**Kick-off: folding camera quadcopter with water-bead launcher**

Toy brands that buy components from us now want a complete product: a foldable camera quadcopter that also shoots soft gel beads. Children aged 14 and over fly it indoors and in calm air outdoors. We plan 100,000 a year, put together on our own benches, so units must be testable before they are joined. A damaged arm must be replaceable with a screwdriver.

**Flight**
- 15 minutes per charge, at an average draw of 23 W from our standard 3.7 V supply.
- Payload 15 g: at least 50 gel beads of 7 to 8 mm.
- Take-off mass under 250 g, the registration limit.
- Air temperature 5 to 30 °C.

**Size**
- Open: at most 340 mm in either direction over the turning blades.
- Folded, with launcher and bead container fitted: into a case compartment 160 mm long, 150 mm wide and 170 mm high.

**Camera**
- Live picture, tilting by remote from level to straight down, also while standing on the floor.

**Launcher**
- At least four shots a second.
- Bead energy below the 0.08 J toy limit.
- Beads go in wet. Their water must not reach the electronics.
- It comes off for cleaning without tools.

**Handling**
- An open arm withstands a 5 N push at its rotor's axis, in the direction away from folding.
- Arms stay open in flight without the user locking anything.
- The battery is changed without tools and charges from the 5 V micro USB B leads that our customers already pack.

**Cost**
- Works cost of USD 24, packed without the handset. Flight time and picture come first; save on the structure, the joints and the trim.

Please come back with a layout, the options you rejected, and a verdict on each point above.

## Design

### What the numbers ask for

I design for 193 g at take-off, 15 g of it payload. That is 1.89 N of lift. Fifteen minutes at 23 W takes 5.75 Wh. One 3.7 V, 1,800 mAh cell holds 6.66 Wh, so a flight uses 86 % of it. Mean current is 23 / 3.7 = 6.2 A.

The launcher and bottle sit forward, so the front rotors carry about 59 % of the weight, or 0.56 N each. The hardest structural load is the 5 N push on an arm, because its stop has to sit close to the pivot.

### Rotors, folding and shooting: the options

| Choice | Taken | Rejected | Why it loses |
|---|---|---|---|
| Rotor | 133 mm, hinged blades | 76 mm, rigid | Ideal power goes with 1/diameter: 23 W × 133 / 76 = 40 W, or 10 Wh for 15 minutes |
| Fold | Vertical pivots at two heights | All arms at one height | Front and rear arms would lie side by side. The motor cups are 19.6 mm wide, so the folded width grows from 131 to about 170 mm |
| Arm pivot | Moulded post with a screw through it | Steel pin and bushes | Four extra sets of parts, against the USD 24 aim |
| Launcher | Spring striker drawn by a crank | Air piston | A 7 mm bead leaves 1.4 mm of play in an 8.4 mm bore, and the air leaks past |
| | | Two friction wheels | They must grip wet gel |

### Open and folded

The motors stand 172 mm apart in front, 174 mm behind and 149 mm fore and aft. The discs clear each other by 16 mm at each side. Over the turning blades the aircraft measures 307 by 282 mm.

The front arms swing back 109° into a 38 mm waist. The rear arms lie lower and swing forward 124° beneath them. The folded rear blades pass 2.6 mm under the front arms. The rear arms fold first, with all blades laid back. Folded, it measures 139 by 131 mm and stands 150 mm high with the bottle on.

### Arms that stay open

- **Holding.** Rotor reaction, at most 8.7 mN m, presses every arm against its open stop. Toward folding, an arm with its rotor, about 16 g at 77 mm, pulls with 12 mN m at 1 g sideways. An acetal leaf snaps into notches in the arm's eye and holds an estimated 30 mN m. A squeezed O-ring adds friction and takes up the end play.
- **Stop.** 5 N at 77 mm, taken 7.6 mm from the rear pivot, gives 51 N. The stops are therefore boxed ribs, and webs tie the arm's root to its hub.
- **Section.** Each arm is an 11.3 mm wide channel with 1.1 mm walls, closed from below by a screwed cover. The front covers carry the legs.

### Motors and blades

A front rotor needs 2.3 W ideally. At an assumed 55 % efficiency that is 4.2 W, or 5.7 mN m at 7,000 rpm. The 1503 outrunner is rated at 6 mN m, with 8.7 mN m peak. It drives directly, without gears. Its controller limits each motor to 3.6 A.

The blades pivot on shoulder screws and swing out by spinning. There are two hands, alike on each diagonal.

### Camera head

A 1.7 g servo inside the head turns it on hollow trunnions, with up to 15 mN m. The lower front corner swings at 14.6 mm round an axis 16.3 mm above the floor, so the head can tilt with the aircraft standing. To save cost there is one working camera in the face; the two upper eyes are trim. A second small camera in the belly measures drift.

### Launcher, and where its water goes

The spring (0.4 mm wire, 25 coils) gives about 0.19 N/mm. It is squeezed 7.8 mm at rest and drawn another 9.1 mm, so its force rises from 1.5 to 3.2 N. Each shot releases 2.4 N × 9.1 mm = 22 mJ.

The crank needs at most 3.2 N × 6 mm = 19 mN m, about 22 with friction. A motor of 1 mN m stall torque behind 43.5 to 1 gives about 33 after gear losses.

A finger on the striker stirs the beads at each shot. Water drains ahead of a 4.3 mm dam and runs off over the roof. A foam strip seals the mounting panel's front and the forward half of its sides. The motor leads go down through a chimney that stands 5.3 mm above its seat. The panel has two hooks and a press clip.

### Materials and processes at 100,000 a year

| Pieces | Material | Process and what it asks |
|---|---|---|
| Shells, belly, roof panel, power button, arms, covers, camera housing, bracket and cheeks, battery case, launcher halves | ABS | Injection moulding; drafted walls of 1.0 to 1.45 mm |
| Muzzle | ABS | Injection moulding, then chrome plating |
| Nose band | PC | Injection moulding; diffusing grade |
| Blades, idler, plunger | PA6 | Injection moulding |
| Pinion, crank wheel, detent leaves | Acetal | Injection moulding; the gears run against PA6 |
| Hopper | PP | Injection moulding; the thread strips off its core |
| Bottle | PET | Blow moulding |
| Blade screws | C10C steel | Cold heading, rolled thread |
| Plunger spring | Stainless 304 | Coiling; the beads are wet |
| Bead lip | Silicone | Die cutting |
| Boards | FR4 | Etched and reflowed |

Bought in: motors, servo, cell, cameras, video module, connectors, power switch, thermistor, O-rings, foam, pins and 51 standard screws.

### Leads

Three 28 AWG leads run inside each arm, climb over the eye and keep a loop of slack under the roof. Motors and servo arrive with their plugs on, so the decks have windows that pass the plugs, and slits let the leads be laid in sideways. Servo and camera leads leave through the right trunnion.

### Building and repairing it

1. Build and test arms, camera head, battery pack and launcher separately.
2. Screw the main board to the lower shell and pass its battery plug down through the deck.
3. Fit camera bracket, rear arms and belly from below.
4. Add lamp board, video module, front arms, nose band and button, then the upper shell.
5. Fit blades, launcher, filled bottle and battery.

A front arm comes out after the upper shell. A rear arm needs the belly cover off as well, since its motor plug also sits under the roof. Both covers are held by screws alone.

### Verdicts

- **15 minutes at 23 W, 3.7 V:** missed. At 23 W the flight takes 5.75 of 6.66 Wh, but at the 214 g named below the draw nears 27 W and takes about the whole cell. Before release the moulded pieces must lose 214 − 193 = 21 g without weakening the arms or their stops. That is nearly a quarter of the 91 g of ABS, and which walls and ribs can give it has still to be worked out. If they can't, would you accept a higher draw, with a larger cell and stronger front motors?
- **15 g, 50 beads:** met; it holds 56 beads of 7.8 mm, which weigh 14 g, and the lift is reckoned with 15 g.
- **Under 250 g:** met. A first tally by pieces comes nearer 214 g, 36 g inside, but it would push the front motors slightly past their rating: 5.7 × 214 / 193 = 6.3 mN m against 6. The 21 g must come off for them too. To be weighed early.
- **Open size:** met, 307 by 282 mm.
- **Folded size:** met, 139 × 131 × 150 mm.
- **Live picture and tilt:** the Wi-Fi video module sends the picture, its quality to be tested; tilt met, 0 to 90°, with 1.7 mm left above the floor.
- **Four shots a second:** to be tested; 2,000°/s is 5.6 turns a second, but each bead has little time to drop, and beads may still arch.
- **0.08 J:** met; the spring releases only 0.022 J.
- **Water kept out:** to be tested.
- **Launcher off without tools:** met; press the clip, tip it off and pull one plug.
- **5 N on an arm:** to be tested; yielding is estimated to start at 7 to 10 N.
- **Arms stay open:** to be tested; about 12 mN m against 30, plus ring friction.
- **Battery without tools:** met in function. The latch's tongue is 1.4 mm thick and reaches 12.5 mm from its root to its barb. As the pack goes in, the barb gives way by 0.75 mm, and the root strains 1.5 × 1.4 × 0.75 / 12.5² = 1.0 % if it is rigid; pressed down to its stop, about 1.1 %. The catch is softer for it: about 3.3 N at the tongue's tip frees the pack. A tongue of 1.8 by 9.5 mm would reach 2.2 %, which is high for ABS, and a broken latch could let the pack slide out in flight. Its life is to be tested.
- **Micro USB B charging:** met; the pack holds a 5 V charger, and its rear wall has the opening for the socket.
- **Bench tests and arm repair:** met.
- **5 to 30 °C:** to be tested. The main board is estimated near 78 °C in hover at 30 °C, and bears full throttle only for seconds. A thermistor in its middle therefore warns the flight controller before the board fails in the air: from 90 °C it eases the throttle back toward hover, and at 100 °C it lands. That shortens hard climbs. ABS softens in that range, so the warmth of the board's posts has to be worked out and both limits set by it. At 5 °C the cell gives less charge and voltage; flight time and thrust are to be measured there, and a larger cell fitted if they fall short.
- **USD 24:** not costed; bought parts, moulding and assembly must be priced before release.

The thrust reserve is the other weak spot: an estimated 1.4 times the weight at half charge when held level. It has to be flown in calm air outdoors; if it can't hold its place there, the front motors must be stronger.

The model doesn't yet include the one change due before release: it still has the heavier moulded pieces.

design.py (build123d, millimetres) builds the pieces and their assembly, and ends with product, the parts list, where each made piece names the folder of its shop programs. Its other words: bodies: what moves as one, the first standing still; joins: how the copies of a body hold; joints: a tree, each at 0 in the pose drawn; stops: copies that meet at the end of a range; couples: gears, screws, belts and cables; followers: pushed along until they touch; springs: their two ends; cables: drawn only; order: each copy with the way it comes from, and how far; show: about six seconds of the product at work; bends: pressed aside as the other moves; limbs: a latch, tab or flap that bends as part of its piece; yearly: how many are made in a year; spec: the ratings, loads, sizes and flows of such a product; lead: screwed in along its way; drives: what moves each axis; tools: tool points with their payload; balances: it walks, flies, swims or balances. Part 1 of 4:

FILE: design.py
"""Folding camera quadcopter with gel bead launcher. The nose points to -y; the aircraft's left side is +x."""
import math
from functools import cache
from types import SimpleNamespace

from build123d import *


SIDES = (1, -1)
WALL, DRAFT, RIB_DRAFT, PLAY = 1.2, 1.0, 0.6, 0.1

# Thread-forming screws of 1.7 and 1.4 mm
PILOT, CLEAR, HEAD_ROOM, BOSS, HEAD_CUP = 1.3, 1.9, 3.5, 3.8, 5.6
FINE_PILOT, FINE_CLEAR, FINE_HEAD_ROOM = 1.1, 1.6, 3.0

# Body
WAIST, TAIL, TAIL_TOP, CREASE = 19, 44, 36.5, 13.8
NOSE_DECK, MAIN_DECK, DECK_STEP, DECK_ROUND, ROOF_TOP = 37.7, 30.5, -30, 0.5, 57
WING, WING_UNDER, WING_END, WING_ROOT = 29.2, 44.4, -24, -12
NOSE = [(0, -72.6, 70), (25.6, -68, 13), (WING, -50, 30)]
ROOF = [  # y, then the height at the middle, at the crease, at x = 21 and at x = 31
    (-76, 44.4, 44.0, 42.7, 40.2), (-70, 47.2, 46.8, 45.3, 42.6), (-62, 49.5, 49.0, 47.7, 45.0), (-52, 51.3, 50.7, 49.6, 47.1),
    (-40, 52.7, 52.1, 50.7, 47.9), (-25, 53.8, 53.1, 51.2, 47.9), (-10, 54.3, 53.5, 51.0, 47.3), (8, 54.5, 53.7, 51.5, 48.1),
    (24, 54.3, 53.6, 51.6, 48.4), (36, 53.2, 52.5, 50.4, 47.1), (47, 50.2, 49.5, 47.4, 44.1)]
ROOF_X = (21, 31)
CREASE_DIP = [(-3, 0), (-1.2, 0), (-0.4, 0), (0.4, 0.15), (1.2, 0.45), (3, 0.45)]  # the flank is hollowed beside the crease
BAND_TOP, BAND_END = 44.5, -55.2
SHOULDER = [(WAIST - 2, 14.4), (32.3, 14.6, 1), (31, 28.6, 6), (WAIST - 2, 42)]
SHOULDER_UNDER, SHOULDER_BEVEL = 19.1, 2
SEAM = [(-62, 23), (-41.5, 23), (-39.5, 17), (12, 17), (13.5, SHOULDER_UNDER), (50, SHOULDER_UNDER)]
CHIN = [(-55.5, NOSE_DECK - WALL), (-51.4, 21.5), (-50.6, 11)]
BELLY_FLOOR = [(-52, 12.2), (-2, 7.6), (TAIL + 2, 7.6)]
BELLY_BEVEL = 2
NOSE_SCREW, NOSE_JOINT, TAIL_SCREW, CHIN_SCREW, CHIN_JOINT = (24.9, -50.4), 39.1, (13, 33.5), (12.9, -36.5), 16.5
DECK_WINDOW, LEAD_WINDOW, LEAD_NOTCH, POWER_WINDOW = (10, -40.8, -32.4), (12.6, 17.4, 14, 24.2), (16, 23), (4, -22, -8.4)  # each passes its lead's plug
BUTTON_Y, BUTTON_D, BUTTON_TOP, BUTTON_FLANGE, BUTTON_PLAY, BUTTON_TRAVEL = 12, 7, 55, 51.6, 0.4, 0.25
SWITCH_H, SWITCH_D, BUTTON_CUP = 7, 2.5, 3.2
VENTS = (6, 4, 3.2, 1.4, 12)  # count, first y, pitch, width, length

# Roof panel that carries the launcher
PANEL = (12.9, -44.5, -11.5)
PANEL_UNDER = (50.4, 52.4)  # at its front and rear edge
HATCH, HOOK_Y, HOOK_W, HOOK_CATCH, BARB = (10.6, -40.5, -13.5), (-35, -19), 7, 41.4, 0.55
CLIP_X, CLIP_Y, CLIP_W, CLIP_T, CLIP_UNDER, CLIP_CATCH, CLIP_TAB = 7.15, -20.5, 10.5, 1.35, 41.2, 49.7, (15.5, 54.2, 55.8)
SEAL, SEAL_END, SEAL_ROOM, CHIMNEY = (2, 1), -28, 0.7, (3.1, 2.4, 57.5)

# Arms: s runs from the pivot to the motor, t toward the side that folds against the body
FRONT = SimpleNamespace(
    pivot=(23, -41), angle=-28, fold=109, length=71.5, cup=33.2, tongue=37.9, screws=(25, 55), hand=1,
    under=[(9.5, 37.9), (18.5, 33.2), (60, 33.2)], over=[(12, 44.2, 45.9), (62, 43.7, 45.4)], rise=(28, 30))
REAR = SimpleNamespace(
    pivot=(25.5, 28), angle=37, fold=-124, length=77, cup=5.7, tongue=12.6, screws=(35, 60), hand=-1,
    under=[(21, 12.6), (28, 8.3), (66, 5.7)], over=[(31, 20, 21.7), (68, 17.2, 18.9)], rise=(22, 31))
ARM_OUT, ARM_IN, TONGUE_IN, TONGUE_H, ARM_WALL, COVER_T = -4.7, 6.6, 5.4, 6.3, 1.1, 1.0
EYE_R, HUB_D, POST_D, STUB_H, PIVOT_PLAY, PIVOT_PAD_D, PIVOT_SEAT = 5.65, 6.3, 4, 3, 0.2, 9, 2.7
RING_BORE, RING_CORD, RING_ROOM, ROOT_END, ROOT_WEB = 4, 1, 0.8, 15, 1.8
STEP_LINE, REST_PAD = [(16.6, -5.5), (29.3, 9)], (26.5, 32, 8.1)
GROOVE = (36, 63, 4.6, 0.8)
CUP_R, CUP_NOSE, CUP_LEDGE, CUP_RIM_R, CUP_RIM, CUP_BORE_R, CUP_FLOOR = 9.8, 11.5, 7.3, 9.2, 10.4, 8.1, 7.8
GUARD_NOTCH, CUP_ROUND = (5, 2.4, 0.9), 0.7
LEG_TOP, LEG_TIP = (1.7, 9.4, 3.6), (3.1, 8.7, 2.5)  # from s, to s beyond the motor, half width
ARM_SCREW_T, CUP_SCREW, LEAD_T = -0.3, (6, 60), 3.85
LEAD_SLIT, SKIRT_WEB, PLUG_SLOT = (2.3, 3.4), 118, (-7.6, 2.6, 2.4)
LEAF_L, LEAF_T, LEAF_H, LEAF_GAP, BUMP_R, NOTCH, PRELOAD = 17, 0.9, 6.2, 0.45, 1.1, 0.35, 0.4
FOOT_D, PAD_D, PAD_H = (6.6, 5.8), 4.6, 2.5

# Outrunner motor 1503 and blades
BELL_D, BELL_FROM, MOTOR_H, SPOKE_T, SPOKE_W, MOTOR_SHAFT = 17.6, 3.5, 10.5, 2.8, 3.4, 1.5
BASE_D, BASE_T, MOTOR_PCD, STATOR_D, STACK, STACK_Z, TEETH, MAGNETS = 15.2, 2.5, 10, 15, 3, 3.7, 9, 12
BEARING_D, BEARING_W, BEARING_Z, THREAD_RELIEF = 4, 1.2, (0.4, 6.2), 0.5
BLADE_PIVOT, ROOT_D, ROOT_H, ROOT_SINK, ROOT_PARTING = 4.8, 6, 5, 1.5, 3
SHOULDER_D, BLADE_HEAD_D, BLADE_HEAD_H, BLADE_THREAD, BLADE_THREAD_L, BLADE_KEY = 2.6, 4.2, 1.3, 2, 2.7, 1.5
BLADE = [  # radius from the motor's axis; leading edge across and up; trailing edge across and up; thickness
    (6.6, 1.8, 3.2, -1.9, 2.8, 1.9), (11, 3.6, 4.7, -3.8, 1.4, 1.5), (17, 5.6, 5.9, -7, 0.6, 1.2), (25, 5.9, 6.3, -8.6, 0.2, 1.1),
    (35, 5.4, 6, -9, 0.3, 1.0), (46, 4.8, 5.3, -7.9, 1.3, 0.9), (57, 3.7, 4.9, -5.6, 3, 0.8), (66.5, 1.6, 4.9, -1.6, 4.5, 0.7)]
BLADE_EDGE, CAMBER = 0.6, 0.035
ROTOR_ANGLE = {"front left": 61, "front right": 118, "rear left": 121, "rear right": 59}

# Camera head, bracket and cheeks
TILT_Y, TILT_Z = -61, 16.3
HEAD = [(8.4, 29.7, 0.8), (11, 25.4, 0.8), (11, 18.5, 3), (10.8, 7.6, 1), (8.4, 5, 1)]
FACE = [(8.2, 29, 0.8), (9.8, 26.6, 0.8), (8.4, 18.5, 3), (8.1, 7, 1), (6.7, 5.6, 1)]
HEAD_BACK = [(7, 27.2, 0.8), (9.6, 23.8, 0.8), (9.7, 18.5, 3), (9.5, 9, 1), (7.4, 7, 1)]
FACE_Y, BEZEL_Y, BACK_BEVEL_Y, BACK_Y, POCKET, POCKET_FRAME = -71, -66.3, -54, -50.5, 2.2, 0.7
UPPER_POCKET = [(0.5, 28, 0.5), (7.7, 28, 0.6), (8.8, 26.4, 0.6), (7.4, 18.9, 0.5), (0.5, 20.4, 0.5)]
LOWER_POCKET = [(0, 19.4, 0.5), (7.3, 17.8, 0.5), (7, 9, 0.6)]
EYE, EYE_D, LENS_Z, LENS_D = (4.5, 24), 5, 14.2, 5.8
TRUNNION_D, TRUNNION_BORE, TRUNNION_END = 5.4, 3.3, 13.35
HEAD_SCREW = (5.6, 10)
CHEEK = [(0, 12.1), (1.4, 12.1), (9.1, 12.5), (9.5, 12.9), (9.5, 16.6), (8.8, 17.4), (7, 17.55), (6.8, 18.4), (5, 18.55), (4.7, 19.25), (1.4, 19.45), (0, 19.45)]
CHEEK_SCREW, CHEEK_SEAT, DUCT, CHEEK_KEY = (15, 5.3), 2.5, (13.5, 16.3, 2.2), (-7.6, -3.6)
PLUG_WINDOW, DUCT_SLIT = (-12, -3.8, 2.4), 0.6
BRACKET_Y, BRACKET_T, BRACKET_W, BRACKET_FOOT, STRUT = -46.6, 1.5, 17.3, 12.9, (12.4, 3.4)
SERVO = (-6, 8.5, 6.4, -3.3, 10.3)  # x from, x to, thickness, below and above its shaft
BARREL_D, BARREL_L, PUPIL_D = 3, 2.3, 1.6
CAMERA_W, CAMERA_T = 7, 3
FLOW_CAMERA_Y, FLOW_CAMERA_Z = -40.6, 13.3

# Battery pack
PACK_W, PACK_FRONT, PACK_REAR, PACK_UNDER, PACK_SEAM, PACK_TOP, PACK_WALL = 16.3, -32, 50, 12.4, 19.2, 26.5, 1.0
CELL, CELL_Y, CELL_GUARD, BULKHEAD = (30, 58, 10), 8.8, (28, 2.5), (38.2, 39.4, 23.2)
COUPLER, COUPLER_PITCH, PLUG_L, MATE_Y, EAR, SOCKET_EAR_Y, PLUG_EAR_Y, SOLDER_TAIL = (10.4, 7, 5.2), 5, 4.4, -35, 1.3, 4.1, -2.9, 1.6
LATCH_ROOT, LATCH_W, LATCH_T, LATCH_BARB, LATCH_FACE, LATCH_BEND, LATCH_PAD = 30, 5, 1.4, 0.9, 42.5, 5, (18, 24, 38)
PULL_RIB, FINGER_NOTCH, KEY_RIB = (5, 47.4, 48.6, 3), (7.5, 33), (8.7, 9.7, 1.2)
USB_X, CHARGE_LAMP_X, CHARGER, CHARGER_Z, CHARGE_PADS = 9.6, -9.6, (15, 39.5, 48.9), 16.9, (-9.2, 42)

# Boards
BOARD_T, BOARD_Z = 1.0, 35
BOARD = [(15.5, -28.5, 1.5), (15.5, 14, 0.5), (12.4, 14, 1), (12.4, 24.2, 1), (15.5, 24.2, 0.5), (15.5, 30.3, 1.5), (9.5, 30.3, 1), (9.5, 39.5, 1.5)]
BOARD_SCREWS, BOARD_HOLE = [(12.3, -25.3), (12.3, 27.1)], 2.0
MOTOR_PORTS = {"front": (11.9, -6), "rear": (7.6, 19.5)}
SMALL_PORTS = {"launcher": (0, -17.5, 2), "servo": (-2.9, -25.3, 3), "lamp": (5.1, -25.3, 2), "video": (0, 35.6, 4)}
POWER_PADS, ANTENNA, PAD_PITCH = (COUPLER_PITCH / 2, -10.5), (-13.5, 8), 2.8
THERMISTOR, THERMISTOR_SIZE = (0, 3), (2, 1.25, 0.8)
LAMP, LAMP_Y, LAMP_PAD_Z = (24, 6.2), -64.6, 42
VIDEO, VIDEO_Y = (22, 17, 3), -50

# Launcher
BORE_Z, BORE_D, FEED_Y, BEAD_D = 77.4, 8.4, -52.6, 7.8
HOUSING_X, BULGE_X = 10, 14
HOUSING = [(-44.6, 57.7, 1.5), (-54.6, 68.6, 3), (-54, 85, 6), (-45.5, 91, 14), (-31, 93, 30), (-19, 89.8, 12), (-8.6, 81, 14), (-6.5, 72, 3), (-5, 67, 3), (-6.2, 57.7, 3)]
STOCK_X, STOCK_END = 5.5, 11.8
STOCK = [(-16, 83.4), (STOCK_END, 83.1, 1.8), (STOCK_END, 74, 1.6), (7.7, 73.8, 0.5), (5.7, 70.3, 1.8), (-10, 63.4), (-16, 70)]
BULGE_BASE = [(-53.4, 81.3, 1.6), (-54.1, 69, 2.6), (-44.3, 58.2, 1.6), (-13, 58.2, 1.6), (-6.6, 60.5, 1.6), (-5.8, 68.3, 1.6), (-20.3, 79.3, 1.6)]
BULGE_TOP = [(-49.8, 76.2, 1.4), (-49.9, 70.3, 2), (-42, 60.3, 1.4), (-19, 59.1, 1.4), (-14.8, 62, 1.4), (-14.5, 68.8, 1.4), (-23, 74.6, 1.4)]
SIDE_BOSS, SIDE_BOSS_D, SIDE_BOSS_X = (-24, 66.6), (14, 12.4, 9.6), (15, 19)
CREST_MARKS = [(-48.6, 85.4, 40), (-43.7, 87.7, 25), (-38.7, 89.1, 12), (-33.3, 89.6, 0), (-27.7, 89.3, -10), (-22.2, 87.9, -20), (-17.2, 85.5, -30)]
SIGHT = [(-17, 82.7), (-17, 87.6, 0.5), (STOCK_END - 0.4, 84, 0.5), (STOCK_END - 0.8, 82.7)]
SHROUD = [(0, 70.4), (4.2, 70.6), (6, 73.4), (6, 75.8), (6.6, 76), (6.6, 77.2), (6, 77.4), (6, 79.4), (4.4, 82.4), (2.3, 82.8), (2.3, 83.8), (2.8, 84.3), (2.8, 85.5), (0, 85.6)]
SHROUD_FRONT, RAIL_SLOTS, SHROUD_SLOTS = -80.3, (-76.6, -72.6, -68.6), (-77.4, -68.8, -60.2)
SHROUD_GROOVE = (-79.3, -71.5, 80.6, 81.3)
HUMP = [(-66.2, 78.6, 0.5), (-65.2, 89.4, 0.5), (-53, 89.4, 0.5), (-53, 78.6, 0.5)]
HUMP_FLANK = [(-65.6, 78.8, 0.5), (-63.9, 88.3, 0.5), (-53.2, 88.3, 0.5), (-53.2, 78.8, 0.5)]
HUMP_TOP = [(-64.6, 79, 0.5), (-61.6, 86.6, 0.5), (-53.4, 86.6, 0.5), (-53.4, 79, 0.5)]
HUMP_ROOM = [(-64.6, 82.7, 0.9), (-64.1, 88.1, 0.9), (-58, 88.1, 0.9), (-58, 82.7, 0.9)]
UNDER_LUG = [(-80.2, 72), (-80.2, 68.9, 0.6), (-77.4, 68.9, 0.6), (-75.5, 72)]
MUZZLE_Y, MUZZLE_D = -89.4, (10.7, 12.5)
MUZZLE_TAB = (1.2, 5.2, 7.1, 1.2, 2.5)  # half width, radius of its inside and of its hook, length of its neck and of the whole
FOOT, FOOT_Z, FOOT_SCREW, FOOT_LEAD_Y = (6.1, -40.3, -24), 52.2, (2.9, -35), -29.2
CASE_SCREWS = [(-49.3, 68.3), (-23.3, 87.3), (-9.7, 61.1)]
COLLAR_D, COLLAR_TOP, FUNNEL_TOP, SPOUT_Z, SPOUT_D, THROAT_D = 26, 105, 93.6, 81.8, 12, 8.8
HOPPER_LUG = (8, 1.7, 1.3)  # reach, half width, thickness
FUNNEL_RIB = (2.5, 94.4, 95.7)  # from the middle, height at the throat and at the wall
BOTTLE_D, BOTTLE_TOP, BOTTLE_SHOULDER, NECK_D, NECK_END, BOTTLE_WALL = 31.4, 150, 107, 22.4, 96, 0.7
NECK_PITCH, COLLAR_BORE, THREAD_DEPTH, THREAD_W, THREAD_Z = 3, 23.7, 0.55, (1.5, 0.7), (99.15, 100.2)
LIP, LIP_Y, LIP_Z = (10, 3, 1), -57.2, 71.4
DRAIN, DAM_TOP = (7, -43.8, -40.5), 63.2

MODULE, SHIFT, PINION_Z, IDLER_Z, CRANK_Z = 0.4, 0.5, 8, (54, 9), 58
MESH_CLOSE, PINION_PLUS, BACKLASH = 0.05, 0.03, 0.13  # the centres are drawn close by the play that the tooth force takes up; the backlash comes off the wheels
GUN_MOTOR, GUN_MOTOR_SIZE, GUN_SHAFT, GUN_FLAT, IDLER_WAY, CRANK_WAY = (-32, 85.6), (10, 8, 12), 1, 0.3, 260, -9.5
GEAR_X, PIN_D, PIN_L, PIN_FROM = (4.2, 6.2, 6.5, 8.2), 1.5, 16, -4.5
CRANK_R, CRANK_PIN_D, CRANK_REACH = 6, 2.5, -1.2
STRIKER_Y, STRIKER_D, BREECH_Y, STROKE, LUG_AHEAD, LUG_ABOVE, LUG_L = -56.2, 7.9, -45.6, 9.6, 2.3, 2.5, 7.6
WEB_T, LUG_T, STRIKER_RAMP, FIN, FIN_PAD = 1.4, 2.9, (2.3, 2.8), (-5, 1.15), (-8.7, 5.5)
FINGER_Y, FINGER_W, FINGER_KNEE, FINGER_REACH = FEED_Y + 3.7, 1.9, 87.3, 9.2
FLANGE_Z, FLANGE_X, SPRING_Z, SPRING_D, SPRING_WIRE, SPRING_FREE, SPRING_COILS = (78.7, 79.9), (6, -4.1, 3.8), 78.5, 4, 0.4, 34, 25


def polar(radius, angle, centre=(0, 0)):
    return centre[0] + radius * math.cos(math.radians(angle)), centre[1] + radius * math.sin(math.radians(angle))


IDLER = polar(MODULE * (PINION_Z + IDLER_Z[0]) / 2 - MESH_CLOSE, IDLER_WAY, GUN_MOTOR)
CRANK = polar(MODULE * (IDLER_Z[1] + CRANK_Z) / 2 - MESH_CLOSE, CRANK_WAY, IDLER)
LUG_Y, LUG_Z = CRANK[0] - LUG_AHEAD, CRANK[1] + LUG_ABOVE
SPRING_SEAT, SPRING_END = LUG_Y + LUG_L, STOCK_END - WALL - 0.08
SPRING_L = SPRING_END - SPRING_SEAT
ACROSS, ALONG = Plane.YZ, Plane(origin=(0, 0, 0), x_dir=(1, 0, 0), z_dir=(0, -1, 0))


# ---------------------------------------------------------------- sketch and feature helpers
def both(half):
    """An outline that is symmetric about x = 0, from its +x half."""
    return list(half) + [(-p[0], *p[1:]) for p in reversed(half) if p[0]]


def flip(points, side):
    return [(side * p[0], *p[1:]) for p in points]


def pair(x, y):
    return [(side * x, y) for side in SIDES]


def rect(x0, x1, y0, y1, r=0):
    return [(x0, y0, r), (x1, y0, r), (x1, y1, r), (x0, y1, r)]


def level(line, u):
    """The height of a broken line at u; it runs on level beyond its ends."""
    for (u0, v0, *_), (u1, v1, *_) in zip(line, line[1:]):
        if u <= u1:
            return v0 + (v1 - v0) * max(u - u0, 0) / (u1 - u0)
    return line[-1][1]


def outline(points, inset=0.0, z=0.0):
    """A closed wire through corners (x, y) or (x, y, radius), drawn inward by inset."""
    spots = [Vector(p[0], p[1], z) for p in points]
    turn = math.copysign(1, sum(a.cross(b).Z for a, b in zip(spots, spots[1:] + spots[:1])))
    bends = []
    for k, p in enumerate(points):
        a, b = (spots[k] - spots[k - 1]).normalized(), (spots[(k + 1) % len(spots)] - spots[k]).normalized()
        corner = spots[k] + Vector(0, 0, turn).cross(a + b) * (inset / (1 + a.dot(b)))
        if len(p) > 2 and p[2]:
            r, half = max(p[2] - inset * turn * math.copysign(1, a.cross(b).Z), 0.2), math.acos(a.dot(b)) / 2
            bends.append((corner - a * r * math.tan(half), corner + (b - a).normalized() * r * (1 / math.cos(half) - 1), corner + b * r * math.tan(half)))
        else:
            bends.append((corner,))
    edges = []
    for bend, following in zip(bends, bends[1:] + bends[:1]):
        if len(bend) > 1:
            edges.append(Edge.make_three_point_arc(*bend))
        edges.append(Edge.make_line(bend[-1], following[0]))
    return Wire(edges)


def lean(height, draft):
    return abs(height) * math.tan(math.radians(draft))


def ruled(sections):
    """A solid through like outlines, straight from each to the next. Flat flanks come out as planes and drafted corners as cones."""
    faces = [Face(sections[0]), Face(sections[-1])]
    for near, far in zip(sections, sections[1:]):
        for a, b in zip(near.edges(), far.edges()):
            p, q, r, s = a @ 0, a @ 1, b @ 1, b @ 0
            flat = a.geom_type == GeomType.LINE and abs((q - p).cross(s - p).normalized().dot(r - p)) < 1e-7
            faces.append(Face(Wire.make_polygon([p, q, r, s])) if flat else Shell.make_loft([Wire(a), Wire(b)], ruled=True).face())
    return Solid(Shell(faces))


class Prism(BasePartObject):
    """An outline extruded from z0 to z1 on the plane at. It narrows toward z1 by its draft, or blends into the outline top."""

    def __init__(self, points, z0, z1, draft=0.0, inset=0.0, top=None, at=Plane.XY, mode=Mode.ADD):
        base = outline(points, inset, z0)
        if draft or top:
            solid = ruled([base, outline(top or points, inset + lean(z1 - z0, draft), z1)])
        else:
            solid = Solid.extrude(Face(base), (0, 0, z1 - z0))
        super().__init__(solid.moved(at.location), mode=mode)


class Peg(BasePartObject):
    """A round boss or hole, d across at z0, that narrows toward z1 by its draft or to the diameter tip."""

    def __init__(self, d, z0, z1, centre=(0, 0), draft=RIB_DRAFT, tip=None, at=Plane.XY, mode=Mode.ADD):
        base = Plane((*centre, z0), x_dir=(0.6, 0.8, 0), z_dir=(0, 0, z1 - z0))
        tip = tip or d - 2 * lean(z1 - z0, draft)
        solid = Solid.make_cylinder(d / 2, abs(z1 - z0), base) if tip == d else Solid.make_cone(d / 2, tip / 2, abs(z1 - z0), base)
        super().__init__(solid.moved(at.location), mode=mode)


def side_view(points, reach=60, mode=Mode.ADD):
    """An outline in y and z, extruded right across the aircraft."""
    return Prism(points, -reach, reach, at=ACROSS, mode=mode)


def under(line, drop=0.0):
    return [(line[0][0], -20), *((p[0], p[1] - drop, *p[2:]) for p in line), (line[-1][0], -20)]


def over(line, lift=0.0):
    return [(line[0][0], 70), *((p[0], p[1] + lift, *p[2:]) for p in line), (line[-1][0], 70)]


def pilot_holes(spots, mouth, depth, d=PILOT, at=Plane.XY):
    """Cored holes for thread-forming screws, with their lead-in; depth is signed."""
    with BuildPart() as holes:
        for centre in spots:
            Peg(d + 0.05, mouth, mouth + depth, centre, at=at)
            Peg(d + 0.5, mouth, mouth + math.copysign(0.3, depth), centre, tip=d - 0.05, at=at)
    add(holes.part, mode=Mode.SUBTRACT)


def arm_point(arm, s, t, side=1):
    """Where a point of the open arm lies in plan."""
    x, y = polar(t * arm.hand, arm.angle + 90, polar(s, arm.angle, arm.pivot))
    return side * x, y


# ---------------------------------------------------------------- body
UPPER_PLAN = both([*NOSE, (WING, WING_END, 2.5), (WAIST, WING_ROOT, 1.5), (WAIST, TAIL, 3)])
UPPER_PLAN_TOP = both([*NOSE, (WING, WING_END, 2.5), (WAIST, WING_ROOT, 1.5), (WAIST, TAIL_TOP, 3)])
LOWER_PLAN = both([(WAIST, -64), (WAIST, TAIL, 3)])
DECK_PLAN = both([*NOSE, (WING, FRONT.pivot[1] + 6.4, 6), (WAIST + 0.2, FRONT.pivot[1] + 6.4, 1), (WAIST + 0.2, DECK_STEP - 0.6)])
DECK_LINE = [(-66, NOSE_DECK - 0.4), (DECK_STEP - 0.4, NOSE_DECK - 0.4), (DECK_STEP, MAIN_DECK), (TAIL + 4, MAIN_DECK)]
DECK_UNDER = [(-68, NOSE_DECK - WALL), (DECK_STEP - 1.6, NOSE_DECK - WALL), (DECK_STEP - 1.2, MAIN_DECK - WALL), (TAIL + 4, MAIN_DECK - WALL)]
PANEL_LINE = [(PANEL[1] - 3.3, PANEL_UNDER[0] - 0.2), (PANEL[2] + 3.3, PANEL_UNDER[1] + 0.2)]
PANEL_PLAN, CLIP_NOTCH = rect(-PANEL[0], PANEL[0], *PANEL[1:], 1.5), (CLIP_Y - CLIP_W / 2 - 1, CLIP_Y + CLIP_W / 2 + 1)
LOWER_WALL, BAY = 1.45, PACK_W + 0.2
FRONT_POST_END, REAR_SHELF = NOSE_DECK + STUB_H, REAR.tongue - PIVOT_PLAY
REAR_POST_END = REAR_SHELF + STUB_H


@cache
def roof(drop=0.0):
    """All that lies under the roof, lowered by drop: a crowned middle strip, a crease and a falling flank on each side."""
    sections = []
    for y, crown, crease, flank, edge in ROOF:
        near, far = (x - CREASE for x in ROOF_X)
        sag = ((edge - crease) / far - (flank - crease) / near) / (far - near)
        height = lambda x: crown + (crease - crown) * (x / CREASE) ** 2 if x < CREASE else crease + (x - CREASE) * ((flank - crease) / near + sag * (x - CREASE - near))
        stations = [0, 6, *(CREASE + x for x, _ in CREASE_DIP), *ROOF_X]
        stations = [-x for x in stations[:0:-1]] + stations
        top = [Vector(x, y, height(abs(x)) - drop - level(CREASE_DIP, abs(x) - CREASE) * (abs(x) < ROOF_X[0])) for x in stations]
        rim = [top[-1], Vector(stations[-1], y, 20 - drop), Vector(stations[0], y, 20 - drop), top[0]]
        sections.append(Wire([Edge.make_spline(top, parameters=stations), *(Edge.make_line(a, b) for a, b in zip(rim, rim[1:]))]))
    return Solid.make_loft(sections)


@cache
def canopy(inset=0.0):
    """The upper body as one solid, or its room with an inset."""
    with BuildPart() as part:
        Prism(UPPER_PLAN, MAIN_DECK - inset, ROOF_TOP, DRAFT, inset, top=UPPER_PLAN_TOP)
        add(roof(inset * 1.1), mode=Mode.INTERSECT)
        if not inset:
            flanks = [f for f in part.faces() if abs(f.normal_at().Z) < 0.4]
            fillet([e for f in flanks for e in f.edges() if e.bounding_box().min.Z > BAND_TOP], 0.9)
    return part.part


def canopy_openings():
    """What is left open under the upper shell's rim: over the nose deck, for the nose band, and for the front arms to swing."""
    with BuildPart() as part:
        side_view(under([(-80, BAND_TOP), (BAND_END - 0.1, BAND_TOP, 0.8), (BAND_END, NOSE_DECK), (DECK_STEP - 0.3, NOSE_DECK), (DECK_STEP + 0.1, MAIN_DECK - 0.1)]), 34)
        for side in SIDES:
            stop = [arm_point(FRONT, s, ARM_OUT - 0.12, side) for s in (6, 16)]
            Prism(stop + flip([(34, WING_ROOT + 0.4), (WAIST + 0.15, WING_ROOT + 0.4), (WAIST + 0.15, FRONT.pivot[1])], side), 20, WING_UNDER, RIB_DRAFT, -0.2)
    return part.part


def leaf_x(arm):
    """The face of a detent leaf that looks at the arm's eye."""
    return arm.pivot[0] - EYE_R - LEAF_GAP


def leaf_pockets(arm, floor):
    """Two slotted posts that take the ends of the left detent leaf."""
    with BuildPart() as part:
        for end in SIDES:
            x, y = leaf_x(arm), arm.pivot[1] + end * LEAF_L / 2
            Prism(rect(x - LEAF_T - 1.1, x + 1.1, y - end * 1.1, y + end * 1.2, 0.3), floor - 0.3, floor + LEAF_H, RIB_DRAFT)
            Prism(rect(x - LEAF_T, x + 0.05, y - end * 1.6, y + end * PLAY), floor, floor + LEAF_H + 1, -RIB_DRAFT, mode=Mode.SUBTRACT)
    return part.part


def thrust_ribs(arm, root):
    """Four ribs round the upper pivot post; the O-ring under the hub presses the arm's eye against their ends."""
    with Locations(arm.pivot), PolarLocations(0, 2, angular_range=180):
        Prism(rect(-HUB_D / 2 + 0.1, HUB_D / 2 - 0.1, -0.45, 0.45), arm.tongue + TONGUE_H, root, -RIB_DRAFT)


def upper_shell_ribs():
    with BuildPart() as part:
        Prism(rect(WAIST - 1.35, WAIST - 0.15, DECK_STEP + 0.3, WING_ROOT + 0.6), MAIN_DECK, ROOF_TOP, -RIB_DRAFT)
        for end in SIDES:  # keepers over the detent leaf
            x, y = leaf_x(FRONT), FRONT.pivot[1] + end * (LEAF_L / 2 - 0.6)
            Prism(rect(x - 1.3, x + 0.3, y - 0.55, y + 0.55), NOSE_DECK + LEAF_H + 0.15, ROOF_TOP, -RIB_DRAFT)
        # the open arm's stop is a box of plate, wall and screw boss, tied to the pivot post
        Peg(BOSS - 0.2, NOSE_JOINT, ROOF_TOP, NOSE_SCREW, -RIB_DRAFT)
        Prism([arm_point(FRONT, s, ARM_OUT - t) for s, t in ((3.8, 1), (8.6, 0.25), (9.3, 1.9), (3.8, 2.2))], NOSE_JOINT + PLAY, ROOF_TOP, -RIB_DRAFT)
        for s in (5, 8.2):
            Prism([arm_point(FRONT, *p) for p in ((0, -0.6), (s - 0.8, ARM_OUT - 1), (s + 0.6, ARM_OUT - 0.6), (0.8, 0.4))], WING_UNDER + PLAY, ROOF_TOP, -RIB_DRAFT)
        Peg(BOSS - 0.4, MAIN_DECK, ROOF_TOP, TAIL_SCREW, -RIB_DRAFT)
        Peg(POST_D - 0.1, FRONT_POST_END, ROOF_TOP, FRONT.pivot, -RIB_DRAFT)
        thrust_ribs(FRONT, ROOF_TOP)
        mirror(about=Plane.YZ)
        Prism(rect(-0.6, 0.6, LAMP_Y - 2, LAMP_Y + 2), NOSE_DECK + LAMP[1] + PLAY, ROOF_TOP, -RIB_DRAFT)
        Peg(BUTTON_D + 2.8, BUTTON_FLANGE + BUTTON_PLAY, ROOF_TOP, (0, BUTTON_Y))
        with BuildPart():  # the panel's ledge, deeper under the seal
            Prism(PANEL_PLAN, 46, ROOF_TOP, -RIB_DRAFT, -1.3)
            ledge = [(y, level(PANEL_LINE, y) - drop) for y, drop in ((PANEL_LINE[0][0], 0.5), (SEAL_END + 1, 0.5), (SEAL_END + 2, 0), (PANEL_LINE[1][0], 0))]
            side_view(over(ledge, -WALL), mode=Mode.INTERSECT)
        # the panel's hooks catch under a wall on the left, and its clip under the rim on the right
        Prism(rect(HATCH[0] + 0.05, HATCH[0] + 1.15, HATCH[1] + 1.5, HATCH[2] - 1.5), HOOK_CATCH + 0.05, ROOF_TOP, -RIB_DRAFT)
        Prism(rect(-PANEL[0] - 1.45, -PANEL[0] - 0.1, CLIP_NOTCH[0] + 0.5, CLIP_NOTCH[1] - 0.5), CLIP_CATCH + 0.05, ROOF_TOP, -RIB_DRAFT)
        for spot, mouth in ((NOSE_SCREW, NOSE_JOINT), (TAIL_SCREW, MAIN_DECK), (FRONT.pivot, FRONT_POST_END)):
            pilot_holes(pair(*spot), mouth, 5.6)
        add(roof(0.6), mode=Mode.INTERSECT)
    return part.part


def seal_bed(play):
    """The front and the sides of the panel's ledge, where the seal lies."""
    with BuildPart() as part:
        Prism(PANEL_PLAN, 46, 60, inset=-play)
        Prism(PANEL_PLAN[:2] + [(PANEL[0], 0, 0), (-PANEL[0], 0, 0)], 46, 60, inset=SEAL[0] + 2 * play, mode=Mode.SUBTRACT)
        Prism(rect(-WAIST, WAIST, SEAL_END + play, 0), 46, 60, mode=Mode.SUBTRACT)
        side_view(over(PANEL_LINE, -SEAL_ROOM), mode=Mode.INTERSECT)
    return part.part


def roof_openings():
    """The panel's recess with the seal's bed, the hatch and the clip's notch in it, and the button's hole with its lead-in."""
    with BuildPart() as part:
        Prism(PANEL_PLAN, 48, 60, inset=-0.15)
        side_view(over(PANEL_LINE), mode=Mode.INTERSECT)
        add(seal_bed(0.15))
        Prism(rect(-HATCH[0], HATCH[0], *HATCH[1:], 1), HOOK_CATCH, ROOF_TOP, RIB_DRAFT, -0.1)
        Prism(rect(-PANEL[0] - 0.15, -HATCH[0] + 1, *CLIP_NOTCH), 48, 60)
        Peg(BUTTON_D + 0.3, BUTTON_FLANGE - 1, ROOF_TOP, (0, BUTTON_Y), draft=0)
        Peg(BUTTON_D + 0.9, BUTTON_FLANGE + BUTTON_PLAY, BUTTON_FLANGE + BUTTON_PLAY + 0.5, (0, BUTTON_Y), tip=BUTTON_D + 0.25)
    return part.part


def make_upper_shell():
    with BuildPart() as part:
        add(canopy())
        add([canopy(WALL), canopy_openings()], mode=Mode.SUBTRACT)
        add(upper_shell_ribs())
        add(roof_openings(), mode=Mode.SUBTRACT)
    return part.part


def band_wall(inset, thick, z0, z1):
    with BuildPart() as part:
        Prism(UPPER_PLAN, MAIN_DECK, ROOF_TOP, DRAFT, inset)
        Prism(UPPER_PLAN, MAIN_DECK, ROOF_TOP, DRAFT, inset + thick, mode=Mode.SUBTRACT)
        Prism(rect(-40, 40, -80, BAND_END + 4), z0, z1, mode=Mode.INTERSECT)
    return part.part


def make_nose_band():
    """Light guide round the nose. Its two ears lie behind the upper shell's wall."""
    top = BAND_TOP - PLAY
    with BuildPart() as part:
        with BuildPart():
            add(band_wall(0, WALL + 0.3, NOSE_DECK, top))
            side_view(under([(-80, top), (BAND_END - 0.25, top, 0.8), (BAND_END - 0.1, NOSE_DECK - 1)]), mode=Mode.INTERSECT)
        with BuildPart():
            add(band_wall(WALL + PLAY, 1.1, NOSE_DECK, top))
            side_view([(BAND_END - 3.2, 30), (BAND_END - 3, 50), (BAND_END + 1.9, 50), (BAND_END + 2.2, 30)], mode=Mode.INTERSECT)
    return part.part


def shoulder(side, inset=0.0):
    """The block over a rear arm's pivot."""
    plan, bevel = flip(SHOULDER, side), MAIN_DECK - SHOULDER_BEVEL
    with BuildPart() as part:
        if inset:
            Prism(plan, SHOULDER_UNDER - 1, bevel - 0.3, RIB_DRAFT, inset)
            Prism(plan, bevel - 0.3, MAIN_DECK - WALL, 45, inset + lean(bevel - SHOULDER_UNDER + 0.7, RIB_DRAFT))
        else:
            Prism(plan, bevel, SHOULDER_UNDER, RIB_DRAFT)
            Prism(plan, bevel, MAIN_DECK, 35)
    return part.part


def lower_shell_ribs():
    nose_under, deck_under = NOSE_DECK - WALL, MAIN_DECK - WALL
    with BuildPart() as part:
        # guides of the battery, lip for the upper shell, groove for the camera bracket
        Prism(rect(6.4, 7.6, DECK_STEP - 1.25, TAIL - 1), deck_under + 0.2, PACK_TOP + 0.15, RIB_DRAFT)
        for y in (-24, 6):
            Prism(rect(BAY - 0.1, WAIST - 0.8, y - 0.65, y + 0.65), deck_under + 0.2, PACK_SEAM - 1.5, RIB_DRAFT)
        Prism(rect(WAIST - 2.4, WAIST - 1.45, -22, 12), MAIN_DECK - 0.2, MAIN_DECK + 1.2)
        for y in (BRACKET_Y - 1.3, BRACKET_Y + BRACKET_T):
            Prism(rect(BRACKET_W - 2, WAIST - 0.8, y, y + 1.3), nose_under + 0.2, SEAM[0][1] + 1, RIB_DRAFT)
        # rib over the battery plug, slot of the lamp board, stops behind the nose band
        Prism(rect(3.9, 5.2, MATE_Y - PLUG_L + 0.2, MATE_Y - 0.2), nose_under + 0.2, PACK_SEAM + COUPLER[2] / 2 + 0.05, RIB_DRAFT)
        Prism(rect(LAMP[0] / 2 - 1.2, LAMP[0] / 2 + 1.2, LAMP_Y - 2.2, LAMP_Y + 1.2, 0.3), NOSE_DECK - 0.2, NOSE_DECK + 3)
        Prism(rect(0, LAMP[0] / 2, LAMP_Y - BOARD_T, LAMP_Y), NOSE_DECK, NOSE_DECK + 4, inset=-0.05, mode=Mode.SUBTRACT)
        for stop in (rect(1, 4, -69.5, -68.4), rect(23.4, 24.5, -57, -54)):
            Prism(stop, NOSE_DECK - 0.2, NOSE_DECK + 1.5)
        add(leaf_pockets(FRONT, NOSE_DECK))
        # pivot posts and screw bosses
        Peg(POST_D, NOSE_DECK - 0.2, NOSE_DECK + STUB_H, FRONT.pivot)
        Peg(PIVOT_PAD_D, nose_under + 0.2, NOSE_DECK - PIVOT_SEAT, FRONT.pivot, 20)
        Peg(POST_D - 0.1, REAR_POST_END, deck_under + 0.2, REAR.pivot, -RIB_DRAFT)
        thrust_ribs(REAR, deck_under + 0.2)
        Peg(BOSS - 0.4, CHIN_JOINT, nose_under + 0.2, CHIN_SCREW, -RIB_DRAFT)
        Peg(HEAD_ROOM + 1.5, NOSE_DECK - 0.2, NOSE_JOINT, NOSE_SCREW)
        for spot in BOARD_SCREWS:
            Peg(BOSS, MAIN_DECK - 0.2, BOARD_Z, spot)
        mirror(about=Plane.YZ)
        Peg(2.2, MAIN_DECK - 0.2, BOARD_Z, (0, BUTTON_Y - 1))  # carries the board under the power switch
    return part.part


def lower_shell_windows():
    """Ways for the leads through both decks, and the plain screw holes."""
    nose_under, deck_under = NOSE_DECK - WALL, MAIN_DECK - WALL
    with BuildPart() as part:
        Prism(rect(*LEAD_WINDOW, 0.5), deck_under - 0.5, MAIN_DECK + 1)
        Prism(rect(5.6, DECK_WINDOW[0] + 0.6, *DECK_WINDOW[1:], 0.5), nose_under - 0.1, NOSE_DECK + 1)
        Peg(CLEAR, nose_under - PIVOT_SEAT, NOSE_DECK + 4, FRONT.pivot, 0)
        for spot in (NOSE_SCREW, TAIL_SCREW):
            Peg(CLEAR, deck_under - 0.5, NOSE_JOINT + 1, spot, 0)
        Peg(HEAD_ROOM - 0.1, NOSE_JOINT - WALL, nose_under - 0.1, NOSE_SCREW, -RIB_DRAFT)
        mirror(about=Plane.YZ)
        Prism(rect(-3.6, 3.6, *DECK_WINDOW[1:], 1), nose_under - 0.1, NOSE_DECK + 1)
        Prism(rect(-POWER_WINDOW[0], *POWER_WINDOW, 1), deck_under - 0.1, MAIN_DECK + 1)
    return part.part


def make_lower_shell():
    """Mid frame: nose deck, main deck, the walls of the battery bay and the rear shoulders. Its inside is."""
    nose_under, deck_under = NOSE_DECK - WALL, MAIN_DECK - WALL
    with BuildPart() as part:
        Prism(LOWER_PLAN, NOSE_DECK, 14, RIB_DRAFT)
        side_view(under(DECK_LINE), mode=Mode.INTERSECT)
        side_view(under(SEAM), mode=Mode.SUBTRACT)
        side_view([(-70, 40), (CHIN[0][0], 40), *CHIN, (-70, 11)], mode=Mode.SUBTRACT)
        add([shoulder(side) for side in SIDES])
        with BuildPart(mode=Mode.SUBTRACT):
            Prism(both([(WAIST, -70), (WAIST, TAIL, 3)]), NOSE_DECK, 10, -RIB_DRAFT, LOWER_WALL)
            side_view(under(DECK_UNDER), mode=Mode.INTERSECT)
        with BuildPart(mode=Mode.SUBTRACT):
            add([shoulder(side, WALL) for side in SIDES])
            Prism(rect(-WAIST, WAIST, 0, TAIL), 10, MAIN_DECK, -RIB_DRAFT, 0.1, mode=Mode.SUBTRACT)
        with BuildPart(mode=Mode.SUBTRACT):  # the bay's mouth with the groove for the pack's key, and the way of each rear motor's leads out of its shoulder
            Prism(rect(-BAY, BAY, TAIL - 4, TAIL + 2), PACK_TOP + 0.15, 10, -RIB_DRAFT)
            Prism(rect(*KEY_RIB[:2], TAIL - 4, TAIL + 2), PACK_TOP + KEY_RIB[2] + 0.25, PACK_TOP, -RIB_DRAFT, -0.35)
            for side in SIDES:
                Prism(flip(rect(WAIST - 2, WAIST + 1.6, *LEAD_NOTCH), side), deck_under, 12, -RIB_DRAFT, 0.2)
        with BuildPart() as deck:
            Prism(DECK_PLAN, nose_under, NOSE_DECK, inset=0.1)
            fillet(deck.faces().sort_by(Axis.Z)[0].edges(), DECK_ROUND)
            side_view(rect(DECK_STEP - 1.5, DECK_STEP - 0.4, nose_under, NOSE_DECK), WAIST - 0.1)
        add(lower_shell_ribs())
        add(lower_shell_windows(), mode=Mode.SUBTRACT)
        pilot_holes(pair(*REAR.pivot), REAR_POST_END, 5.6)
        pilot_holes(pair(*CHIN_SCREW), CHIN_JOINT, 5.6)
        pilot_holes([p for spot in BOARD_SCREWS for p in pair(*spot)], BOARD_Z, -4.7)
    return part.part


def hull(inset=0.0):
    """The belly as one solid, or its room with an inset."""
    sections = []
    for y, z in BELLY_FLOOR:
        half = [(WAIST - 0.55 - BELLY_BEVEL, z, 1.5), (WAIST - 0.55, z + BELLY_BEVEL + 0.6, 2), (WAIST + 0.05, 30)]
        sections.append(outline(both(half), inset, -y).moved(ALONG.location))
    with BuildPart() as part:
        add(ruled(sections))
        Prism(both([(WAIST + 2, -64), (WAIST + 2, TAIL - 5), (WAIST - 2.2, TAIL - 0.15, 1.5)]), 26, 4, DRAFT, inset, mode=Mode.INTERSECT)
    return part.part


def belly_lug():
    """The shelf under the left rear arm's eye, with its foot, pivot stub, boxed stop and the posts of the detent leaf."""
    y = REAR.pivot[1]
    heel, ball, toe = (arm_point(REAR, s, ARM_OUT - gap) for s, gap in ((3.6, 0.9), (6.8, 0.05), (7.6, 0.05)))  # only the far end touches
    with BuildPart() as part:
        Prism([(WAIST - 1.2, y - 9.8), (31.6, y - 8, 6), (31.6, y + 2, 4), (29.2, y + 9.2, 0.5), (WAIST - 1.2, y + 13)], REAR_SHELF, REAR_SHELF - WALL)
        stop = [heel, ball, toe, (toe[0] - 0.9, toe[1] + 1), (WAIST - 1, y + 12.7), (WAIST - 1, y + 9.2), (WAIST + 1.2, y + 9.2)]
        Prism(stop, REAR_SHELF - 0.3, SHOULDER_UNDER - 0.1, RIB_DRAFT)
        Prism([(heel[0] + 0.2, heel[1] + 1.4), (toe[0] - 2, toe[1] + 0.3), (WAIST + 2.6, y + 10.3)], REAR_SHELF, SHOULDER_UNDER, -RIB_DRAFT, mode=Mode.SUBTRACT)
        for s, t in ((6.6, ARM_OUT - 0.9), (2.2, -9.4), (-5.8, -4.6)):  # ribs from the foot to the stop and the wall
            way = math.degrees(math.atan2(t * REAR.hand, s)) + REAR.angle
            Prism([polar(v, way + 90, polar(u, way, REAR.pivot)) for u, v, _ in rect(2.4, math.hypot(s, t), -0.7, 0.7)], REAR_SHELF - 0.5, REAR_SHELF - 4, RIB_DRAFT)
        add(leaf_pockets(REAR, REAR_SHELF))
        Peg(FOOT_D[0], REAR_SHELF - 0.5, 0, REAR.pivot, tip=FOOT_D[1])
        Peg(POST_D, REAR_SHELF - 0.2, REAR_POST_END, REAR.pivot)
        Peg(HEAD_ROOM, REAR_SHELF - PIVOT_SEAT, -1, REAR.pivot, -RIB_DRAFT, mode=Mode.SUBTRACT)
        Peg(CLEAR, 5, REAR_POST_END + 1, REAR.pivot, 0, mode=Mode.SUBTRACT)
    return part.part


def plug_post():
    """A slotted post takes the power plug's left ear and holds it both ways."""
    side_x, ear_y, seat = COUPLER[0] / 2, MATE_Y + PLUG_EAR_Y, PACK_SEAM - COUPLER[2] / 2
    with BuildPart() as part:
        Prism(rect(3.9, side_x + EAR + 1.45, ear_y - 1.6, ear_y + EAR + 1.6), 7, seat + COUPLER[2] - 0.2, RIB_DRAFT)
        Prism(rect(side_x + EAR + 0.6, CHIN_SCREW[0] - 2.3, CHIN_SCREW[1] - 1, CHIN_SCREW[1] + 0.2), 7, CHIN_JOINT - 0.4, RIB_DRAFT)
        Prism(rect(side_x + 0.2, side_x + 1.5, ear_y - 6, ear_y - 1), 7, seat - 0.6, RIB_DRAFT)
        Prism(rect(0, side_x, MATE_Y - PLUG_L - 1, MATE_Y + 1), seat, 25, -RIB_DRAFT, -0.05, mode=Mode.SUBTRACT)
        Prism(rect(0, side_x + EAR, ear_y, ear_y + EAR), seat - 3.2, 25, -RIB_DRAFT, -0.02, mode=Mode.SUBTRACT)
    return part.part


def belly_ribs():
    """Rails of the battery, the plug's posts, the bracket's stops, screw bosses and the flow camera's seat."""
    with BuildPart() as part:
        Prism(rect(8.4, 9.6, -22, TAIL - 1), 7, PACK_UNDER - PLAY, RIB_DRAFT)
        add(plug_post())
        Prism(rect(8, 11, BRACKET_Y + BRACKET_T + 0.1, BRACKET_Y + BRACKET_T + 1.3), 7, BRACKET_FOOT + 2.5)
        Peg(HEAD_CUP + 0.2, 7, CHIN_JOINT, CHIN_SCREW)
        mirror(about=Plane.YZ)
        Prism(rect(-CAMERA_W / 2, CAMERA_W / 2, FLOW_CAMERA_Y - CAMERA_W / 2, FLOW_CAMERA_Y + CAMERA_W / 2), 7, FLOW_CAMERA_Z, inset=-0.3)
        add(hull(0.6), mode=Mode.INTERSECT)
    return part.part


def belly_holes():
    """Sunk screw holes, the driver's way to the tail screws, the finger's to the battery, the flow camera's eye and the vents."""
    count, first, pitch, width, length = VENTS
    floor = level(BELLY_FLOOR, first)
    with BuildPart() as part:
        with Locations(pair(*CHIN_SCREW)):
            Peg(HEAD_ROOM, CHIN_JOINT - WALL, 5, draft=-RIB_DRAFT)
            Peg(CLEAR, 10, CHIN_JOINT + 1, draft=0)
        with Locations(pair(*TAIL_SCREW)):
            Peg(HEAD_ROOM + 0.3, 7, PACK_UNDER, draft=0)
        Prism(rect(-FINGER_NOTCH[0], FINGER_NOTCH[0], FINGER_NOTCH[1], TAIL + 5, 3), PACK_UNDER, 7, -RIB_DRAFT)
        Peg(BARREL_D + 0.2, 8, FLOW_CAMERA_Z + 1, (0, FLOW_CAMERA_Y), draft=0)
        with Locations([(0, first + k * pitch) for k in range(count)]):
            Prism(rect(-length / 2, length / 2, -width / 2, width / 2, 0.6), floor - 1, floor + 2)
    return part.part


def make_belly_cover():
    """Closes the battery bay from below and carries the rear feet. Its underside is."""
    with BuildPart() as part:
        add(hull())
        add(hull(WALL), mode=Mode.SUBTRACT)
        with BuildPart(mode=Mode.SUBTRACT):
            side_view(over(SEAM))
            side_view([(-70, 40), (CHIN[0][0], 40), *CHIN, (-70, 11)])
            Prism(rect(-WAIST + 1.9, WAIST - 1.9, -60, BRACKET_Y - 0.1), 5, 14.5)
            Prism(rect(-BRACKET_W, BRACKET_W, -60, BRACKET_Y + BRACKET_T), BRACKET_FOOT, 30, -RIB_DRAFT, -0.1)
            Prism(rect(-BAY, BAY, PACK_FRONT, TAIL + 2), PACK_UNDER - PLAY, 30, -RIB_DRAFT)
            for side in SIDES:
                Prism(flip(rect(WAIST - 2.2, WAIST + 2, REAR.pivot[1] - LEAF_L / 2, REAR.pivot[1] + LEAF_L / 2), side), REAR_SHELF, 25, -RIB_DRAFT, -PLAY)
        with BuildPart():
            add(belly_lug())
            mirror(about=Plane.YZ)
            add(belly_ribs())
        add(belly_holes(), mode=Mode.SUBTRACT)
    return part.part

def panel_clip():
    """A U-shaped spring seen from the front, drawn on the left: one leg hangs from the panel, the other leans outward and has a square barb and a thumb tab."""
    fixed, free, rim, (tab_x, tab_under, tab_top) = CLIP_X + CLIP_T, CLIP_X + CLIP_T + 1, PANEL[0] - 0.05, CLIP_TAB
    knee, tip = CLIP_UNDER + CLIP_T, PANEL[0] + 0.2 + BARB
    return [(CLIP_X + 0.05, tab_top - 0.6), (CLIP_X, PANEL_UNDER[1]), (CLIP_X + 0.1, CLIP_UNDER, 1.5), (free + CLIP_T - 0.3, CLIP_UNDER, 1.5), (rim - 0.6, CLIP_CATCH - 2.6), (tip, CLIP_CATCH - 0.4), (tip, CLIP_CATCH), (rim, CLIP_CATCH),
            (rim, tab_under), (tab_x, tab_under), (tab_x, tab_top, 0.5), (rim - CLIP_T + 0.1, tab_top, 0.5), (rim - CLIP_T, CLIP_CATCH), (free, knee, 0.4), (fixed, knee, 0.4), (fixed - 0.15, tab_top - 0.6)]


def make_roof_panel():
    """Two square hooks on the left catch under the hatch's wall, and a clip on the right under the roof's rim. With the clip pressed in, the launcher tips off to the left and the hooks swing free.
    The launcher's foot is screwed into the sunk seat, and its leads go down through a chimney that water can't top."""
    foot, (hole_x, hole_y, chimney_top) = rect(-FOOT[0], FOOT[0], *FOOT[1:], 0.6), CHIMNEY
    hole = rect(-hole_x, hole_x, FOOT_LEAD_Y - hole_y, FOOT_LEAD_Y + hole_y, 0.6)
    with BuildPart() as part:
        Prism(PANEL_PLAN, 48, ROOF_TOP)
        side_view(over(PANEL_LINE), mode=Mode.INTERSECT)
        Prism(foot, FOOT_Z - WALL, ROOF_TOP, inset=-1.3)
        x = HATCH[0] - 0.1
        tip = x + 0.2 + BARB
        hook = [(x - 1.2, 53), (x - 0.92, HOOK_CATCH - 1.9), (x, HOOK_CATCH - 1.9), (tip, HOOK_CATCH - 0.4), (tip, HOOK_CATCH), (x, HOOK_CATCH), (x, 53)]
        for y in HOOK_Y:
            Prism(hook, -y - HOOK_W / 2, -y + HOOK_W / 2, at=ALONG)
        add(roof(), mode=Mode.INTERSECT)
        Prism(rect(-WAIST, 0.2 - CLIP_X - CLIP_T, *CLIP_NOTCH), 48, ROOF_TOP, mode=Mode.SUBTRACT)
        Prism(flip(panel_clip(), -1), -CLIP_Y - CLIP_W / 2, -CLIP_Y + CLIP_W / 2, at=ALONG)
        Prism(foot, FOOT_Z, ROOF_TOP, inset=-0.15, mode=Mode.SUBTRACT)
        with Locations(pair(*FOOT_SCREW)):
            Peg(HEAD_ROOM + 0.5, 48, FOOT_Z - WALL, draft=0, mode=Mode.SUBTRACT)
            Peg(CLEAR, 48, ROOF_TOP, draft=0, mode=Mode.SUBTRACT)
        Prism(hole, FOOT_Z - 0.2, chimney_top, RIB_DRAFT, -1.15)
        Prism(hole, FOOT_Z - WALL - 0.1, chimney_top + 1, -RIB_DRAFT, mode=Mode.SUBTRACT)
    return part.part


def make_roof_seal():
    """Foam strip stuck on the panel's ledge, squeezed by three tenths: water from the launcher's drain runs off over the roof.."""
    with BuildPart() as part:
        add(seal_bed(0))
        side_view(under(PANEL_LINE, SEAL_ROOM - SEAL[1]), mode=Mode.INTERSECT)
    return part.part


SWITCH_TOP = BOARD_Z + BOARD_T + SWITCH_H


def make_power_button():
    """Its stem has a cup that sits over the switch's plunger and keeps it upright until the roof is on. It has play under the roof, and is kept in by its flange."""
    mouth = SWITCH_TOP - BUTTON_CUP
    with BuildPart() as part:
        Peg(BUTTON_D, BUTTON_FLANGE, BUTTON_TOP, draft=DRAFT)
        fillet(part.edges().sort_by(Axis.Z)[-1], 0.5)
        Peg(BUTTON_D + 2, BUTTON_FLANGE, BUTTON_FLANGE - 1, draft=0)
        Peg(SWITCH_D + 2.2, BUTTON_FLANGE - 1, mouth)
        Peg(SWITCH_D + 0.06, SWITCH_TOP, mouth - 1, draft=0, mode=Mode.SUBTRACT)
        Peg(SWITCH_D + 0.6, mouth, mouth + 0.3, tip=SWITCH_D, mode=Mode.SUBTRACT)
        Peg(1.7, SWITCH_TOP - 0.1, BUTTON_TOP - 1.6, mode=Mode.SUBTRACT)
    return part.part


def make_friction_ring():
    """O-ring 4 x 1, squeezed by a fifth under an arm's hub: it takes up the end play and brakes the fold.."""
    with BuildPart() as part:
        Torus((RING_BORE + RING_CORD) / 2, RING_CORD / 2)
    return part.part


def make_detent_leaf():
    """Acetal leaf spring, held at both ends."""
    nose = LEAF_GAP + NOTCH + PRELOAD
    plan = [(-LEAF_T, -LEAF_L / 2), (0, -LEAF_L / 2), (0, -nose - 0.45), (nose + 0.41 * BUMP_R, 0, BUMP_R), (0, nose + 0.45), (0, LEAF_L / 2), (-LEAF_T, LEAF_L / 2)]
    with BuildPart() as part:
        for way in SIDES:
            Prism(plan, 0, way * LEAF_H / 2, RIB_DRAFT)
    return part.part


# ---------------------------------------------------------------- arms, motors and blades
def cup_plan(arm):
    s = arm.length
    return [(s - CUP_R, -CUP_R, CUP_R - 0.2), (s + 6, -CUP_R, 10.5), (s + CUP_NOSE, -3.4, 5), (s + CUP_NOSE, 3.4, 5), (s + 6, CUP_R, 10.5), (s - CUP_R, CUP_R, CUP_R - 0.2)]


def beam_plan(arm):
    """A front arm has two pads on its inner side; the first meets the waist when the arm is folded."""
    end, (pad_from, pad_to, pad) = arm.length - 4, REST_PAD
    if arm is FRONT:
        inner = [(end, pad + 0.2), (end - 8.5, pad + 0.2), (end - 10.5, ARM_IN), (pad_to + 1, ARM_IN), (pad_to, pad + 0.8), (pad_from, pad), (pad_from - 2, TONGUE_IN)]
    else:
        inner = [(end, ARM_IN), (arm.rise[0] + 4, ARM_IN), (arm.rise[0] - 4, TONGUE_IN)]
    return [(0, ARM_OUT), (end, ARM_OUT), *inner, (0, TONGUE_IN)]


def underside(arm):
    return [(-12, arm.tongue), *arm.under, (arm.length + 20, arm.cup)]


def arm_side(points, mode=Mode.ADD):
    """An outline in s and z, extruded across the arm."""
    return Prism(points, -20, 20, at=ALONG, mode=mode)


def arm_top(arm, drop=0.0):
    """All that lies under the arm's back: level on the tongue, then rising toward the inner side."""
    flat = arm.tongue + TONGUE_H
    (s0, *first), (s1, *last) = arm.over
    stations = [(-10, flat, flat), (arm.rise[0], flat, flat), (arm.rise[1], *first), (s1, *last), (arm.length + 16, *last)]
    if arm is FRONT and not drop:
        stations = [(-10, *first), (s0, *first), (s1, *last), (arm.length + 16, *last)]
    sections = []
    for s, outer, inner in stations:
        slope = (inner - outer) / (ARM_IN - ARM_OUT)
        sections.append(outline([(-14, -5), (14, -5), *((t, outer + slope * (t - ARM_OUT) - drop) for t in (14, -14))], z=s).moved(ACROSS.location))
    return ruled(sections)


def arm_room(arm, inset=ARM_WALL):
    """The wire channel, the inside of the eye and the room under the motor's floor."""
    with BuildPart() as part:
        Prism(beam_plan(arm), arm.cup - 1, arm.cup + 18, DRAFT, inset)
        Peg(2 * (EYE_R - inset), arm.tongue - 0.5, arm.cup + 18)
        add(arm_top(arm, inset), mode=Mode.INTERSECT)
        if arm is REAR:
            add(arm_groove(arm, inset), mode=Mode.SUBTRACT)
        Peg(2 * (CUP_RIM_R + 0.3 + inset), arm.cup + CUP_FLOOR - inset, arm.cup + 20, (arm.length, 0), -DRAFT, mode=Mode.SUBTRACT)
        Prism(cup_plan(arm), arm.cup - 1, arm.cup + CUP_LEDGE - inset, DRAFT, inset)
        Prism(rect(arm.length + CUP_NOSE - GUARD_NOTCH[2], arm.length + 20, -GUARD_NOTCH[0] / 2, GUARD_NOTCH[0] / 2), arm.cup + CUP_LEDGE - GUARD_NOTCH[1] - inset, 60, -DRAFT, -inset, mode=Mode.SUBTRACT)
    return part.part


def cover_screws(arm):
    """Plan position and height of the underside at each screw of an arm's cover."""
    spots = [(s, ARM_SCREW_T) for s in arm.screws] + [polar(CUP_SCREW[0], side * CUP_SCREW[1], (arm.length, 0)) for side in SIDES]
    return [(s, t, level(arm.under, s)) for s, t in spots]


def motor_screws(arm):
    return [polar(MOTOR_PCD / 2, a, (arm.length, 0)) for a in (0, 120, 240)]


def lead_slot(arm):
    """Where the motor's leads climb out of the eye, and the slit in the inner wall through which they are laid in with their plug on."""
    top = arm.tongue + TONGUE_H
    inner, outer = HUB_D / 2 + 0.05, LEAD_T + 0.7
    with BuildPart() as part:
        Prism([(-7, inner), (3.5, inner), (3.5, outer - 0.35), (-0.5, outer), (-0.5, 7), (-7, 7)], top - 1.9, top + 3)
        Prism(rect(*LEAD_SLIT, LEAD_T, 7), arm.tongue, top + 3, -RIB_DRAFT, 0.05)
    return part.part
